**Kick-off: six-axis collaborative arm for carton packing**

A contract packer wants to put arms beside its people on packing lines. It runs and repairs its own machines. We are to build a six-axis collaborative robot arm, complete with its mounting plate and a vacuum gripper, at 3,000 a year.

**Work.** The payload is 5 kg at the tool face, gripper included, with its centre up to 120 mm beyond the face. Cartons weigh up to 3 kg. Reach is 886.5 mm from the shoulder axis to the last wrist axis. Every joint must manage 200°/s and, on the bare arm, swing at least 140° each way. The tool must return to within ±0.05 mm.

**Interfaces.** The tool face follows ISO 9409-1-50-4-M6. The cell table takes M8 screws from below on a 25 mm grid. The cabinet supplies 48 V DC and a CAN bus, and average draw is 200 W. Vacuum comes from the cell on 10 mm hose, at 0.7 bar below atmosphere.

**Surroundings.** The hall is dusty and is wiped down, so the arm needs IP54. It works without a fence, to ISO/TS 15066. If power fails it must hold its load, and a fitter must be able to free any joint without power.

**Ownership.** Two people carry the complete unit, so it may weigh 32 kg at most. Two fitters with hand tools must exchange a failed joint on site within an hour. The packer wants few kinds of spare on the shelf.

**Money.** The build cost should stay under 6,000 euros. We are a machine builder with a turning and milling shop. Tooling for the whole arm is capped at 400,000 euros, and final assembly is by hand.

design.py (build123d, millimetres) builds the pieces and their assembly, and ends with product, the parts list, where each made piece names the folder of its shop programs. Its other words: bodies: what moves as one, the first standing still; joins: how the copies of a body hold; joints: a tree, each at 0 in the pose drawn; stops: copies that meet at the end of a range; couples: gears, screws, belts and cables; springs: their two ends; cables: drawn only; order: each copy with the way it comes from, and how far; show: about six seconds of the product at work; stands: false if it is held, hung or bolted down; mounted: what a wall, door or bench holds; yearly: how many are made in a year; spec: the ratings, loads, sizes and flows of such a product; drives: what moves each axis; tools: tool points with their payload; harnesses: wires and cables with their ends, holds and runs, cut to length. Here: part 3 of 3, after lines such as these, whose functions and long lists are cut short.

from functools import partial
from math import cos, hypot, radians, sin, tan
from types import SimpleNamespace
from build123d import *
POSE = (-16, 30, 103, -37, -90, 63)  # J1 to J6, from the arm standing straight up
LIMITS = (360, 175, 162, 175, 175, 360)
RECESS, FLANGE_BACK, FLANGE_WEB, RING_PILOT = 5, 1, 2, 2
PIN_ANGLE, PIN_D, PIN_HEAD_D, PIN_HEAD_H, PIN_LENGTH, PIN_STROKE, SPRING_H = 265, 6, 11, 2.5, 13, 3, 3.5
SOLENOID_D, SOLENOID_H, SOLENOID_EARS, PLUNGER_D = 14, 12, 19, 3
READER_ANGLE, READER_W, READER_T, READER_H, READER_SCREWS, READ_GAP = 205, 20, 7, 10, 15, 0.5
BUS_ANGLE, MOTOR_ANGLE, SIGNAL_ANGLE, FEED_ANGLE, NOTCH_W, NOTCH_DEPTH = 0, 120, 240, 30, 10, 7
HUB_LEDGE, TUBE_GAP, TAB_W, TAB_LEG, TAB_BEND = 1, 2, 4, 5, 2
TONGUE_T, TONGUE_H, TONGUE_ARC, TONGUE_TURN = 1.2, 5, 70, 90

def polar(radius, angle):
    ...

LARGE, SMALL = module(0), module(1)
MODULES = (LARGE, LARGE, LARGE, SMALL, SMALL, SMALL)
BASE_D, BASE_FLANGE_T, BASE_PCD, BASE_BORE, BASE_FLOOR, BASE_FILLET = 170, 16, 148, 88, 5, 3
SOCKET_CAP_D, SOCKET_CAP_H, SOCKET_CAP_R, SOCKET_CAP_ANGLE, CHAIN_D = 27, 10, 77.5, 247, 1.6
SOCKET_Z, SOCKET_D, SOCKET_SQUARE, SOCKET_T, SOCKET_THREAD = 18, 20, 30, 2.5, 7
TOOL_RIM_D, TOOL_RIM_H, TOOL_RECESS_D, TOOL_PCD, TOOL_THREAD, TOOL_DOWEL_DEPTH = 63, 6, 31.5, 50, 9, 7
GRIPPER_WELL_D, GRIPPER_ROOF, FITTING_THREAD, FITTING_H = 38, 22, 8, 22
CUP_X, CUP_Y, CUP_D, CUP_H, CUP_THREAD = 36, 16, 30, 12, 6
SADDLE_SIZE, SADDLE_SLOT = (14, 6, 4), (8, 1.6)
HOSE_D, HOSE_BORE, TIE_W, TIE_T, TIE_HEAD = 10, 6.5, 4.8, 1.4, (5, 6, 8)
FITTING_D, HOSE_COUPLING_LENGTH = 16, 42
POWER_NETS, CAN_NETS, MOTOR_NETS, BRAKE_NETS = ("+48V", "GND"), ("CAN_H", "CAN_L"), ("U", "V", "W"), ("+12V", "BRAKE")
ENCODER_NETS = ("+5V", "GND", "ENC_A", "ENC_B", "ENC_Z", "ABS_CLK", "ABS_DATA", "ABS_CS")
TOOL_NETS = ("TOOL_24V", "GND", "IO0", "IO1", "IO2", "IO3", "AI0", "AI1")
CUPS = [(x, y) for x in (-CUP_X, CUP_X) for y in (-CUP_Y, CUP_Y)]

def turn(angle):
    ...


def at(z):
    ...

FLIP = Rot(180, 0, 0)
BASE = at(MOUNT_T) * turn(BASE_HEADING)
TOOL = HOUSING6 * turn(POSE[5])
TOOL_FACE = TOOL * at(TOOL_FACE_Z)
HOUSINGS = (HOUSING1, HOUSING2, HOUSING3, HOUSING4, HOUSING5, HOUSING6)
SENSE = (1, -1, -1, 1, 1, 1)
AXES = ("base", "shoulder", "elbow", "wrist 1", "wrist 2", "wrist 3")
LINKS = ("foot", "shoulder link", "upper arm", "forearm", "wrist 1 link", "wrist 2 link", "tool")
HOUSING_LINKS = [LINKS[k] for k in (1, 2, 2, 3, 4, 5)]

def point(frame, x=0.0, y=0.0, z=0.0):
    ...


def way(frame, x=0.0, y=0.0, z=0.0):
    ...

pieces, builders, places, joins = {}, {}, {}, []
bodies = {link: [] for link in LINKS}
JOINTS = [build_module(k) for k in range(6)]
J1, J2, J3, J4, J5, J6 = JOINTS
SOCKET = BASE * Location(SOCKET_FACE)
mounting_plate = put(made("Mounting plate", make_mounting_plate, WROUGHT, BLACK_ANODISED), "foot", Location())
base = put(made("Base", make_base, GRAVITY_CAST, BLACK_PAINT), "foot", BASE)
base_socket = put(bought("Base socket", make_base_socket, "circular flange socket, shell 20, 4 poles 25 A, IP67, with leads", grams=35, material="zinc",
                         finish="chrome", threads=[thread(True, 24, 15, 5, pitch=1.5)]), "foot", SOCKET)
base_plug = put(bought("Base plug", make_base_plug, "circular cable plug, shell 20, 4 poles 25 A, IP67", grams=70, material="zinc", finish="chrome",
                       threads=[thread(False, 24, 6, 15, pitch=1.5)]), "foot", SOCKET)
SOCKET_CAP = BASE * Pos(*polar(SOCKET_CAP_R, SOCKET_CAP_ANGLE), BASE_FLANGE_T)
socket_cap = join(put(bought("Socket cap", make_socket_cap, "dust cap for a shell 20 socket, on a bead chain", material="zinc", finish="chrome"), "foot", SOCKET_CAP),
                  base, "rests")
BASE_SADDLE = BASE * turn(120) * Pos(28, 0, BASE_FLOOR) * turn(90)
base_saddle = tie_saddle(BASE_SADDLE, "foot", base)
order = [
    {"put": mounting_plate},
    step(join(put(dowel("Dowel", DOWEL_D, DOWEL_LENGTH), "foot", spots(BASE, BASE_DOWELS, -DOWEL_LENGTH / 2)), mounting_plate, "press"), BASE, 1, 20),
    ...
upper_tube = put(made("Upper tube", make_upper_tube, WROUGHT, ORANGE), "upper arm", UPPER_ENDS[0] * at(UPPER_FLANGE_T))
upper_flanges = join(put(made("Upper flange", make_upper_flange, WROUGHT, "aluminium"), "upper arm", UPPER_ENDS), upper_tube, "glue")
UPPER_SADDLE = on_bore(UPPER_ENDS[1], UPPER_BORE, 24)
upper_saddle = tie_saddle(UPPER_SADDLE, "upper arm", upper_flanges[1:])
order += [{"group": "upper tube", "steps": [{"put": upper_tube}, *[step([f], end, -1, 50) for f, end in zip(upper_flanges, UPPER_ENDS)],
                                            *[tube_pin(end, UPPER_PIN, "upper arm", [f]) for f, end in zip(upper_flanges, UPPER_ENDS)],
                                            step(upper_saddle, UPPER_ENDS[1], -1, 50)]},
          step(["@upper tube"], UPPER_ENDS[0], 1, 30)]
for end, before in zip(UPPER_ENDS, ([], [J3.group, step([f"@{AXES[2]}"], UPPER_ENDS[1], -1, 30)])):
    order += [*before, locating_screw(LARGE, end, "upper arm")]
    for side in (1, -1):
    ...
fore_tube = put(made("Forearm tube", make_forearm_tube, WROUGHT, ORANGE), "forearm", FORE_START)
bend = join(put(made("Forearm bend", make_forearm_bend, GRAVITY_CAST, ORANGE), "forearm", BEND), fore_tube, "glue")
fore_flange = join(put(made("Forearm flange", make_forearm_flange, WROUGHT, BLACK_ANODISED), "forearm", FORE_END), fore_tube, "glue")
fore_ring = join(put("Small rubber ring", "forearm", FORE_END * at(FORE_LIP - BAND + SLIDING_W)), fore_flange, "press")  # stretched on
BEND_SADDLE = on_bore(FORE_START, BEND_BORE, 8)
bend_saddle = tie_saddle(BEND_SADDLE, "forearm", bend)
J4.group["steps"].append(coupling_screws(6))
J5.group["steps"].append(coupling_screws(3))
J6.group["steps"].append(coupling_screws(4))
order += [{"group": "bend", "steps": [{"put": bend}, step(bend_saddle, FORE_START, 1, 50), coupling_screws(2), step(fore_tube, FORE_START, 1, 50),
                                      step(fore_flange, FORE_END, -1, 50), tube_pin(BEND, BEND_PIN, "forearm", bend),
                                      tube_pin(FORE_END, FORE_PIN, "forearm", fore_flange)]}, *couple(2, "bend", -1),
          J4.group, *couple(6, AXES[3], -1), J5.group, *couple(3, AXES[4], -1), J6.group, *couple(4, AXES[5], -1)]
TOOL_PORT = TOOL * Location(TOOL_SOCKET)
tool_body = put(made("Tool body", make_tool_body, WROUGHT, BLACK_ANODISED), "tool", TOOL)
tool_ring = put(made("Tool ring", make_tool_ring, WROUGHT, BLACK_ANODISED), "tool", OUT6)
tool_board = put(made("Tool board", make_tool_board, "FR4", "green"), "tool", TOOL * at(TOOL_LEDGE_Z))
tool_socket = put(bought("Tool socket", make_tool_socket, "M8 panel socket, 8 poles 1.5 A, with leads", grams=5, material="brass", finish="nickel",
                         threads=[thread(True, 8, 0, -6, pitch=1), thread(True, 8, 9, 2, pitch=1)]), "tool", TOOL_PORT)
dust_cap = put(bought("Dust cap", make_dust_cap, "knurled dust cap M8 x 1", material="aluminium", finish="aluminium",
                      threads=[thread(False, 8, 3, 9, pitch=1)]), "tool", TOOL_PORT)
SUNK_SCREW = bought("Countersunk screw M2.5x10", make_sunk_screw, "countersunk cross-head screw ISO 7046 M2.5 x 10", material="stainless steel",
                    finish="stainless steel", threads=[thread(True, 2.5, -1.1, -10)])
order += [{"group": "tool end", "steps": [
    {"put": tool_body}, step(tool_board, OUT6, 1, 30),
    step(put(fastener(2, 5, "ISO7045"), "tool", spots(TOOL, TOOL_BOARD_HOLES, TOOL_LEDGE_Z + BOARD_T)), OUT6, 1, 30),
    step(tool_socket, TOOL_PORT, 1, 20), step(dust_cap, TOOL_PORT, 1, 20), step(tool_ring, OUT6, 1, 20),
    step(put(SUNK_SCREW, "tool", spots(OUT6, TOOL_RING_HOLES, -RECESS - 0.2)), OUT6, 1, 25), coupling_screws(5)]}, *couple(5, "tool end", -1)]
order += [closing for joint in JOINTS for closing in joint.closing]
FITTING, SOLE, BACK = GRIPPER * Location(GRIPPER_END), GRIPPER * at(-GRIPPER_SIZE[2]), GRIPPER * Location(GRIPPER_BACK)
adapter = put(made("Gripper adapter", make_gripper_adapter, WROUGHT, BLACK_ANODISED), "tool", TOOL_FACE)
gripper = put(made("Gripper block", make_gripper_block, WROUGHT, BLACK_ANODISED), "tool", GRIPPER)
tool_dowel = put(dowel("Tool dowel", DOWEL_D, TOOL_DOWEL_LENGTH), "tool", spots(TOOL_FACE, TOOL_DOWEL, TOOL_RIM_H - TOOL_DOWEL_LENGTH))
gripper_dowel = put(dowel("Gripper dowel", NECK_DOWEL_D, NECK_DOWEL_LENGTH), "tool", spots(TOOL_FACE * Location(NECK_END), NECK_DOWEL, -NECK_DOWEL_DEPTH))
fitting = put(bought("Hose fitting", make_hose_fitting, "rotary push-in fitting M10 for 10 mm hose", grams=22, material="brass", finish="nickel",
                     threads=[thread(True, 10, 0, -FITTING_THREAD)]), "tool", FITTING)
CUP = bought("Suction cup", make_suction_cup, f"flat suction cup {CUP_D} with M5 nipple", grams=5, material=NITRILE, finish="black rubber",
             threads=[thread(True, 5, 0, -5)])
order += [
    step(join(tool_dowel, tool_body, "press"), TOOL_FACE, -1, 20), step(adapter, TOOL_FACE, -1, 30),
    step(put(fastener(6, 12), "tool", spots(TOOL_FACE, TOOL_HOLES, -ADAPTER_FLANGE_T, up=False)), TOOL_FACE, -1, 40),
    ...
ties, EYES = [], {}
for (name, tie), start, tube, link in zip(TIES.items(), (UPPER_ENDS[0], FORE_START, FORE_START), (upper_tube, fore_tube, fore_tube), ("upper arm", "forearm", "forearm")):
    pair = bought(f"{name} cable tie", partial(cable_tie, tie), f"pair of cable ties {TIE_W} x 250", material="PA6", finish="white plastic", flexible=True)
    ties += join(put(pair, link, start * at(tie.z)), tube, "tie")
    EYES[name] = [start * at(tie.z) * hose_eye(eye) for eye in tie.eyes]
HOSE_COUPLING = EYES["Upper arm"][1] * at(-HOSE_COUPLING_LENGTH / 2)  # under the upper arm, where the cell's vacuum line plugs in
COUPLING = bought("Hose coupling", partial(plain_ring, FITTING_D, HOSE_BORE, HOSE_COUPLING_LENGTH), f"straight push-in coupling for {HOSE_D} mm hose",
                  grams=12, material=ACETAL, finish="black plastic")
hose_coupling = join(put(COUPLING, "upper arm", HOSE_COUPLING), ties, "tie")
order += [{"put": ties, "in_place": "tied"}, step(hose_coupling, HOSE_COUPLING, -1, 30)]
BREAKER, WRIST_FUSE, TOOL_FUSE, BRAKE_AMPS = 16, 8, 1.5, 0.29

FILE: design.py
BUS_WIRES = (*[("AWG14 flex", amps) for amps in (BREAKER, BREAKER, BREAKER)],  # from the base outward
             *[("0.75 mm2 silicone", amps) for amps in (6.8, 4.7, 2.6)], ("AWG26 flex", 0.5))
SIGNAL_COLOURS = ("red", "black", "white", "green", "yellow", "grey", "blue", "brown")
FREE_LENGTHS = {  # from each end or hold to the next
    "Large motor leads": [60], "Large brake leads": [50], "Large encoder leads": [75],
    "Small motor leads": [57], "Small brake leads": [45], "Small encoder leads": [50],
    "Base power": [40, 320, 72], "Base CAN": [29, 205, 63], "Shoulder power": [40, 198, 24], "Shoulder CAN": [29, 190, 42],
    "Upper arm power": [348, 125], "Upper arm CAN": [365, 138], "Forearm power": [30, 262, 328], "Forearm CAN": [29, 255, 350],
    "Wrist power": [21, 150, 20], "Wrist CAN": [22, 142, 40], "Tool power": [36, 117, 20], "Tool CAN": [22, 112, 18], "Tool socket leads": [35],
}
BASE_COIL = ((15, 180, 28), (28, 235, 25), (31, 295, 21), (31, 355, 17), (30, 55, 14))  # radius, angle and height of the power pair's turn in the base
HOSE_LEAD, ELBOW_LOOP, HOSE_SPAN = 125, 750, 89  # free lengths of the vacuum hose
WRIST_LOOP = 820  # about 400 more than the packing moves need, so that the hose follows the wrist's whole range
HOSE_LEAD_WAY = [[15, -78, 206], [-15, -85, 220]]
ELBOW_LOOP_WAY = [[-50, -170, 350], [-75, -175, 450], [-80, -105, 530], [-20, -20, 530], [70, -10, 480], [150, -65, 435]]
WRIST_LOOP_WAY = [[360, -225, 330], [350, -315, 375], [320, -405, 400], [305, -470, 330], [320, -435, 245], [340, -360, 175], [360, -290, 105]]
harnesses = []


def around(frame, radius, angle, z):
    return point(frame, *polar(radius, angle), z)


def harness(name, after, first, second, route, wires, kind=None, **cover):
    """One run between two ends, by the points and holds of its route; wires: net, size and colour, amps, from pin 1 on."""
    lengths, holds = iter(FREE_LENGTHS[kind or name]), {}
    via = ["a", next(lengths)]
    for place in route:
        if isinstance(place, dict):
            tie = f"tie {len(holds) + 1}"
            holds[tie] = place
            via += [tie, next(lengths)]
        else:
            via.append(place)
    harnesses.append({"name": name, "after": after, "ends": {"a": first, "b": second}, "holds": holds, "runs": [{"via": [*via, "b"], **cover}],
                      "wires": [[net, f"a.{pin}", f"b.{pin}", wire, amps] for pin, (net, wire, amps) in enumerate(wires, 1)]})


def plug(k, ref):
    return {"board": JOINTS[k].board[0], "ref": ref}


def terminal(k, ref, facing):
    return {**plug(k, ref), "out": way(HOUSINGS[k], *polar(1, facing))}


def lead(copy, frame, pitch, by="lead"):
    """Wires that leave a bought unit along the frame's z, side by side along its y."""
    return {"on": copy[0], "by": by, "at": point(frame), "out": way(frame, z=1), "row": way(frame, y=1), "pitch": pitch}


def tied(saddle, frame, side):
    """Both pairs lie side by side on one saddle."""
    return {"tie": saddle[0], "at": point(frame, 2 * side, 2.2 * side, SADDLE_SIZE[2] + 2.2 - side), "along": way(frame, x=1), "after": saddle[0]}


def on_tongue(k, bush, mouth, side):
    """Both pairs are tied to the tongue of a wire bush, so that the joint's twist ends short of their contacts."""
    bore = MODULES[k].tube_bore
    return {"tie": bush[0], "at": point(mouth, *polar(bore / 4 + side * bore / 16, 270 + 45 * side), TONGUE_H - 2), "along": way(mouth, z=1)}


def on_tab(k, side):
    """Beyond the joint they are tied to the tab of the next encoder plate, before its board goes on."""
    m, frame, plate = MODULES[k], HOUSINGS[k], JOINTS[k].plate[0]
    x, y = (m.tab_r + 1.2, -m.tube_d / 4) if side > 0 else (m.tab_r + m.tube_d / 4, 1)
    return {"tie": plate, "at": point(frame, x, y, m.plate_top + TAB_BEND + TAB_LEG / 2), "along": way(frame, z=1), "after": plate}


def module_leads(k):
    """Motor, brake and encoder leads rise through the board's notches."""
    m, frame, j = MODULES[k], HOUSINGS[k], JOINTS[k]
    notch, under, over, outward = m.board_d / 2 - 3, m.board_z - 2, m.board_z + 12, turn(READER_ANGLE) * Rot(0, 90, 0)
    winding_r = m.ledge_d / 2 - 3.5
    leads = {
        "motor": (lead(j.stator, frame * turn(MOTOR_ANGLE) * Pos(winding_r, 0, m.ledge_z + m.winding), 3 if m is LARGE else 2.4), terminal(k, "J5", MOTOR_ANGLE),
                  [around(frame, notch - 2, MOTOR_ANGLE, m.rear_top + 4), around(frame, notch, MOTOR_ANGLE, under)],
                  [(net, f"{m.motor_wire} silicone {colour}", m.motor_amps) for net, colour in zip(MOTOR_NETS, ("yellow", "green", "blue"))]),
        "brake": (lead(j.solenoid, frame * Pos(*m.pin_at, m.plate_top + 7) * outward * at(SOLENOID_D / 2), 1), plug(k, "J6"),
                  [around(frame, notch, SIGNAL_ANGLE + 3, z) for z in (m.board_z, over - 4)] + [around(frame, notch - 3, SIGNAL_ANGLE + 16, over + 1)],
                  [(net, f"AWG28 silicone {colour}", BRAKE_AMPS) for net, colour in zip(BRAKE_NETS, SIGNAL_COLOURS)]),
        "encoder": (lead(j.reader, frame * at(m.plate_top + 5) * outward * at(m.reader_r + READER_T / 2), 0.8), plug(k, "J7"),
                    [around(frame, notch - 2, SIGNAL_ANGLE - 16, m.plate_top + 6), *[around(frame, notch, SIGNAL_ANGLE - 3, z) for z in (under, over - 3)],
                     around(frame, notch - 6, SIGNAL_ANGLE - 5, over + 1)],
                    [(net, f"AWG30 PTFE {colour}", 0.03) for net, colour in zip(ENCODER_NETS, SIGNAL_COLOURS)]),
    }
    for kind, run in leads.items():
        harness(f"J{k + 1} {kind} leads", j.posts[2][0], *run, kind=f"{m.name} {kind} leads")


def tube_way(k, side):
    """From the board of module k down through its wire tube; the power pair lies on side -1, the CAN pair on side 1."""
    m, j = MODULES[k], JOINTS[k]
    rise = [point(HOUSINGS[k], -m.tube_d / 3, -1, m.board_z + 3 + m.tube_d)] if side < 0 else []
    return [*rise, on_tongue(k, j.board_bush, j.board_mouth, side), *[point(HOUSINGS[k], 0, side * m.tube_d / 8, z) for z in (m.port_z, -RECESS)]]


def port_way(k, side, held=False):
    """From the board of module k down through the notches and out of its side port."""
    m, frame = MODULES[k], HOUSINGS[k]
    y, notch, window = -side * m.tube_d / 6, m.board_d / 2 - 2.5, m.stator_d / 2 + m.sleeve_t + 3
    rise = [around(frame, notch - 4, -14, m.board_z + 13)] if side > 0 else []
    return [*rise, point(frame, notch, y, m.board_z), on_tab(k, side) if held else point(frame, notch, y, m.plate_z),
            point(frame, window, y, m.port_z + 8), point(frame, m.port_x - RECESS - 1, y, m.port_z)]


def across(k, before, side):
    """Through the wire tube of module k and the side port of the module that it is coupled to."""
    return tube_way(k, side)[:-1] + port_way(before, side, held=True)[::-1]


def bus(k, name, after, first, second, route, kind=None):
    """The power pair and the twisted CAN pair from one board to the next; each end is a pair of terminal and plug."""
    size, amps = BUS_WIRES[k]
    nets = ("FEED>+48V", "GND") if first[0]["ref"] == "J8" else POWER_NETS
    harness(f"{name} power", after, first[0], second[0], route(-1), [(net, f"{size} {colour}", amps) for net, colour in zip(nets, ("red", "black"))],
            f"{kind or name} power")
    harness(f"{name} CAN", after, first[1], second[1], route(1), [(net, f"AWG28 silicone {colour}", 0.05) for net, colour in zip(CAN_NETS, ("white", "blue"))],
            f"{kind or name} CAN", cover="twisted")


def tube_end(k):
    return terminal(k, "J2", BUS_ANGLE), plug(k, "J4")


def port_end(k):
    return terminal(k, "J1", BUS_ANGLE), plug(k, "J3")

for k in range(6):
    module_leads(k)
bus(0, "Base", f"@{AXES[0]}", tube_end(0), [lead(base_socket, SOCKET * Pos(x, 0, -12) * FLIP, 5) for x in (3.5, -3.5)],
    lambda side: [*tube_way(0, side), *[around(BASE, *place) for place in BASE_COIL if side < 0], tied(base_saddle, BASE_SADDLE, side)])
bus(1, "Shoulder", f"@{AXES[1]}", tube_end(1), port_end(0), partial(across, 1, 0))
bus(2, "Upper arm", f"@{AXES[2]}", port_end(1), port_end(2),
    lambda side: [*port_way(1, side), tied(upper_saddle, UPPER_SADDLE, side), *port_way(2, side)[::-1]])
bus(3, "Forearm", f"@{AXES[3]}", (terminal(2, "J8", FEED_ANGLE), plug(2, "J4")), port_end(3),
    lambda side: [*tube_way(2, side), tied(bend_saddle, BEND_SADDLE, side), *port_way(3, side)[::-1]])
bus(4, "Wrist 1", f"@{AXES[4]}", tube_end(3), port_end(4), partial(across, 3, 4), "Wrist")
bus(5, "Wrist 2", f"@{AXES[5]}", tube_end(4), port_end(5), partial(across, 4, 5), "Wrist")
bus(6, "Tool", "@tool end", (plug(5, "J8"), plug(5, "J4")), [{"board": tool_board[0], "ref": ref, "after": tool_socket[0]} for ref in ("J1", "J2")],
    lambda side: [*tube_way(5, side)[:-1], {**on_tongue(5, J6.hub_bush, J6.hub_mouth, side), "after": J6.hub_bush[0]}])
harness("Tool socket leads", tool_socket[0], lead(tool_socket, TOOL_PORT * at(-6) * FLIP * turn(90), 0.75), {"board": tool_board[0], "ref": "J3", "fitted_in_place": True},
        [point(TOOL, 18, 4, -12), point(TOOL, 12, 8, -10.5)],
        [(net, f"AWG30 PTFE {colour}", 0.8 if net in TOOL_NETS[:2] else 0.1) for net, colour in zip(TOOL_NETS, SIGNAL_COLOURS)])

harnesses.append({
    "name": "Arm cable",
    "ends": {"plug": {"on": base_socket[0], "drawn": base_plug[0], "by": "M23 4", "at": point(SOCKET, z=68), "out": way(SOCKET, z=1)},
             "cabinet": {"by": "open", "at": point(BASE, -305, 0, -2), "out": way(BASE, x=1)}},
    "runs": [["plug", 153.5, "cabinet"]],
    "cables": [{"kind": "4x2.5 screened robot cable", "d": 11, "from": "plug", "to": "cabinet",
                "cores": [[net, str(pin), str(pin), colour, amps]
                          for pin, (net, colour, amps) in enumerate(zip(POWER_NETS + CAN_NETS, ("red", "black", "white", "blue"), (BREAKER, BREAKER, 0.05, 0.05)), 1)]}],
})

harnesses.append({
    "name": "Vacuum hose",  # it swivels in the gripper's fitting, and is held fast there
    "ends": {"supply": {"on": hose_coupling[0], "by": "fitting", "at": point(HOSE_COUPLING, z=HOSE_COUPLING_LENGTH), "out": way(HOSE_COUPLING, z=1)},
             "gripper": {"on": fitting[0], "by": "fitting", "at": point(FITTING, z=FITTING_H), "out": way(FITTING, z=1)}},
    "holds": {f"tie {k}": {"by": tie, "at": point(eye), "along": way(eye, z=1)} for k, (tie, (eye, *_)) in enumerate(zip(ties, EYES.values()), 1)},
    "runs": [["supply", HOSE_LEAD, *HOSE_LEAD_WAY, "tie 1", ELBOW_LOOP, *ELBOW_LOOP_WAY, "tie 2",
              HOSE_SPAN, "tie 3", WRIST_LOOP, *WRIST_LOOP_WAY, "gripper"]],
    "cables": [{"kind": "black PU hose", "d": HOSE_D, "from": "supply", "to": "gripper"}],
})


def copies(name):
    piece = builders[name]()
    return [frame * piece for frame in places[name]]


if __name__ == "__main__":
    assembly = Compound(children=[
        *copies("Large housing"),  # Large housing
        *copies("Large stator"),  # Large stator
        *copies("Large input shaft"),  # Large input shaft
        *copies("Large rotor"),  # Large rotor
        *copies("Large front plate"),  # Large front plate
        *copies("Large shaft seal"),  # Large shaft seal
        *copies("Large bearing inner ring"),  # Large bearing inner ring
        *copies("Large bearing outer ring"),  # Large bearing outer ring
        *copies("Large preload spring"),  # Large preload spring
        *copies("Large rear plate"),  # Large rear plate
        *copies("Socket screw M4x14"),  # Socket screw M4x14
        *copies("Large flexspline"),  # Large flexspline
        *copies("Large wave generator"),  # Large wave generator
        *copies("Large rigid ring"),  # Large rigid ring
        *copies("Large output bearing inner ring"),  # Large output bearing inner ring
        *copies("Large output bearing outer ring"),  # Large output bearing outer ring
        *copies("Socket screw M4x35"),  # Socket screw M4x35
        *copies("Large O-ring"),  # Large O-ring
        *copies("Large output flange"),  # Large output flange
        *copies("Socket screw M4x25"),  # Socket screw M4x25
        *copies("Large rubber ring"),  # Large rubber ring
        *copies("Large sliding ring"),  # Large sliding ring
        *copies("Brake pin bush"),  # Brake pin bush
        *copies("Brake spring"),  # Brake spring
        *copies("Brake pin"),  # Brake pin
        *copies("Large circlip"),  # Large circlip
        *copies("Large brake shim"),  # Large brake shim
        *copies("Large brake wave washer"),  # Large brake wave washer
        *copies("Large friction disc"),  # Large friction disc
        *copies("Large brake star"),  # Large brake star
        *copies("Brake solenoid"),  # Brake solenoid
        *copies("Solenoid plunger"),  # Solenoid plunger
        *copies("Large tube hub"),  # Large tube hub
        *copies("Large wire tube"),  # Large wire tube
        *copies("Pan screw M2x6"),  # Pan screw M2x6
        *copies("Large wire bush"),  # Large wire bush
        *copies("Large tube bearing inner ring"),  # Large tube bearing inner ring
        *copies("Large tube bearing outer ring"),  # Large tube bearing outer ring
        *copies("Post M3x12"),  # Post M3x12
        *copies("Post M3x15"),  # Post M3x15
        *copies("Post M3x18"),  # Post M3x18
        *copies("Large encoder plate"),  # Large encoder plate
        *copies("Encoder dowel"),  # Encoder dowel
        *copies("Encoder set screw"),  # Encoder set screw
        *copies("Large motor encoder ring"),  # Large motor encoder ring
        *copies("Large output encoder ring"),  # Large output encoder ring
        *copies("Encoder reader"),  # Encoder reader
        *copies("Socket screw M2x5"),  # Socket screw M2x5
        *copies("Large drive board"),  # Large drive board
        *copies("Large cap gasket"),  # Large cap gasket
        *copies("Large cap"),  # Large cap
        *copies("Socket screw M3x8"),  # Socket screw M3x8
        *copies("Small housing"),  # Small housing
        *copies("Small stator"),  # Small stator
        *copies("Small input shaft"),  # Small input shaft
        *copies("Small rotor"),  # Small rotor
        *copies("Small front plate"),  # Small front plate
        *copies("Small shaft seal"),  # Small shaft seal
        *copies("Small bearing inner ring"),  # Small bearing inner ring
        *copies("Small bearing outer ring"),  # Small bearing outer ring
        *copies("Small preload spring"),  # Small preload spring
        *copies("Small rear plate"),  # Small rear plate
        *copies("Socket screw M3x12"),  # Socket screw M3x12
        *copies("Small flexspline"),  # Small flexspline
        *copies("Small wave generator"),  # Small wave generator
        *copies("Small rigid ring"),  # Small rigid ring
        *copies("Small output bearing inner ring"),  # Small output bearing inner ring
        *copies("Small output bearing outer ring"),  # Small output bearing outer ring
        *copies("Socket screw M3x25"),  # Socket screw M3x25
        *copies("Small O-ring"),  # Small O-ring
        *copies("Small output flange"),  # Small output flange
        *copies("Socket screw M3x16"),  # Socket screw M3x16
        *copies("Small rubber ring"),  # Small rubber ring
        *copies("Small sliding ring"),  # Small sliding ring
        *copies("Small circlip"),  # Small circlip
        *copies("Small brake shim"),  # Small brake shim
        *copies("Small brake wave washer"),  # Small brake wave washer
        *copies("Small friction disc"),  # Small friction disc
        *copies("Small brake star"),  # Small brake star
        *copies("Small tube hub"),  # Small tube hub
        *copies("Small wire tube"),  # Small wire tube
        *copies("Small wire bush"),  # Small wire bush
        *copies("Small tube bearing inner ring"),  # Small tube bearing inner ring
        *copies("Small tube bearing outer ring"),  # Small tube bearing outer ring
        *copies("Post M3x10"),  # Post M3x10
        *copies("Small encoder plate"),  # Small encoder plate
        *copies("Small motor encoder ring"),  # Small motor encoder ring
        *copies("Small output encoder ring"),  # Small output encoder ring
        *copies("Small drive board"),  # Small drive board
        *copies("Small cap gasket"),  # Small cap gasket
        *copies("Small cap"),  # Small cap
        *copies("Mounting plate"),  # Mounting plate
        *copies("Base"),  # Base
        *copies("Base socket"),  # Base socket
        *copies("Base plug"),  # Base plug
        *copies("Socket cap"),  # Socket cap
        *copies("Tie saddle"),  # Tie saddle
        *copies("Dowel"),  # Dowel
        *copies("Washer M8"),  # Washer M8
        *copies("Socket screw M8x25"),  # Socket screw M8x25
        *copies("Pan screw M3x8"),  # Pan screw M3x8
        *copies("Coupling screw M4x14"),  # Coupling screw M4x14
        *copies("Socket screw M2.5x6"),  # Socket screw M2.5x6
        *copies("Upper tube"),  # Upper tube
        *copies("Upper flange"),  # Upper flange
        *copies("Tube pin"),  # Tube pin
        *copies("Socket screw M4x16"),  # Socket screw M4x16
        *copies("Collar half"),  # Collar half
        *copies("Collar screw 2.9x9.5"),  # Collar screw 2.9x9.5
        *copies("Forearm tube"),  # Forearm tube
        *copies("Forearm bend"),  # Forearm bend
        *copies("Forearm flange"),  # Forearm flange
        *copies("Coupling screw M3x12"),  # Coupling screw M3x12
        *copies("Tool body"),  # Tool body
        *copies("Tool ring"),  # Tool ring
        *copies("Tool board"),  # Tool board
        *copies("Tool socket"),  # Tool socket
        *copies("Dust cap"),  # Dust cap
        *copies("Pan screw M2x5"),  # Pan screw M2x5
        *copies("Countersunk screw M2.5x10"),  # Countersunk screw M2.5x10
        *copies("Gripper adapter"),  # Gripper adapter
        *copies("Gripper block"),  # Gripper block
        *copies("Tool dowel"),  # Tool dowel
        *copies("Gripper dowel"),  # Gripper dowel
        *copies("Hose fitting"),  # Hose fitting
        *copies("Socket screw M6x12"),  # Socket screw M6x12
        *copies("Socket screw M4x30"),  # Socket screw M4x30
        *copies("Gallery plug"),  # Gallery plug
        *copies("Suction cup"),  # Suction cup
        *copies("Upper arm cable tie"),  # Upper arm cable tie
        *copies("Elbow cable tie"),  # Elbow cable tie
        *copies("Forearm cable tie"),  # Forearm cable tie
        *copies("Hose coupling"),  # Hose coupling
    ])

# The ranges are the bare arm's; in the cell the plate and the gripper end some of them sooner
joints, couples, drives, springs, stops = [], [], [], [], []
for k, (name, m, j, frame) in enumerate(zip(AXES, MODULES, JOINTS, HOUSINGS)):
    line = {"at": point(frame, z=m.port_z), "axis": way(frame, z=SENSE[k])}
    rotor, star, pin = f"{name} rotor", f"{name} brake star", f"{name} brake pin"
    joints += [{"name": name, "type": "hinge", "on": LINKS[k], "moves": LINKS[k + 1], **line, "range": [-LIMITS[k] - POSE[k], LIMITS[k] - POSE[k]]},
               {"name": rotor, "type": "hinge", "on": HOUSING_LINKS[k], "moves": rotor, **line},
               {"name": star, "type": "hinge", "on": rotor, "moves": star, **line, "holds_by": j.discs[:1] + j.star},  # a slip clutch
               {"name": pin, "type": "slide", "on": HOUSING_LINKS[k], "moves": pin, "at": point(frame, *m.pin_at, m.rear_top), "axis": way(frame, z=1),
                "range": [0, PIN_STROKE], "holds_by": j.solenoid + j.plunger}]  # held down only while the coil has current
    # J1 and J2 stand on their outputs, so that their rotors run the other way
    couples.append({"follows": rotor, "drive": name, "ratio": m.ratio * (-1 if k < 2 else 1), "between": j.cam + j.ring, "unit": True})
    drives.append({"joint": name, "by": j.stator + j.rotor, "rated": m.rated, "peak": m.peak, "speed": m.speed, "brake": True})
    springs.append({"copy": j.spring[0], "from": [HOUSING_LINKS[k], point(frame, *m.pin_at, m.rear_top)], "to": [pin, point(frame, *m.pin_at, m.rear_top + SPRING_H)]})
    stops += [{"joint": pin, "at": travel, "between": j.plunger + j.solenoid} for travel in (0, PIN_STROKE)]


def reach(swing, shoulder, elbow, tilt=0, spin=0):
    """A move that keeps the gripper level unless it is tilted."""
    plumb = 90 - sum(POSE[1:4])
    return dict(zip(AXES, (swing, shoulder, elbow, plumb - shoulder - elbow, tilt, spin)))


product = {
    "name": "Six-axis collaborative arm, 5 kg",
    "yearly": 3000,
    "pieces": pieces,
    "bodies": bodies,
    "joins": joins,
    "joints": joints,
    "couples": couples,
    "drives": drives,
    "springs": springs,
    "stops": stops,
    "tools": [{"on": tool_body[0], "at": point(TOOL_FACE), "payload_kg": 5}],
    "harnesses": harnesses,
    "cables": [{"d": CHAIN_D, "finish": "chrome", "through": [  # the socket cap's bead chain
        ["foot", point(SOCKET, SOCKET_SQUARE / 2, 0, SOCKET_T / 2), way(SOCKET, x=1)],
        ["foot", around(BASE, BASE_D / 2 + 1, 220, BASE_FLANGE_T + 1.5), way(BASE, *polar(1, 310))],
        ["foot", point(SOCKET_CAP, -1.5, 0, SOCKET_CAP_H + 1), way(BASE, 1, 0, -0.3)]]}],
    "order": order,
    "show": [
        {"move": reach(0, 1, 0), "seconds": 0.7},
        {"move": reach(-15, -22, -15, 30, -30), "seconds": 1.1},
        {"move": reach(-70, -15, -20, 0, -70), "seconds": 1.3},
        {"move": reach(-70, 10, -15, 0, -70), "seconds": 1.3},
        {"move": reach(-40, -20, -10, -25, -30), "seconds": 1.2},
        {"move": reach(0, 0, 0), "seconds": 1.2},
        {"move": {f"{name} brake pin": PIN_STROKE for name in AXES}, "seconds": 0.2},
    ],
    "stands": False,
    "mounted": mounting_plate,
    "spec": {
        "grams": 24000 + 2900 + 1500,
        "volts": 48,
        "watts": 200,
        "ip": 54,
        "flows": [{"of": "air", "bar": 0.7, "in": point(SOLE, *CUPS[0], -CUP_H / 3), "out": point(FITTING, z=15), "bore": 2}],  # a vacuum
        "mates": [[tool_body[0], f"PCD {TOOL_PCD}"]],
    },
}
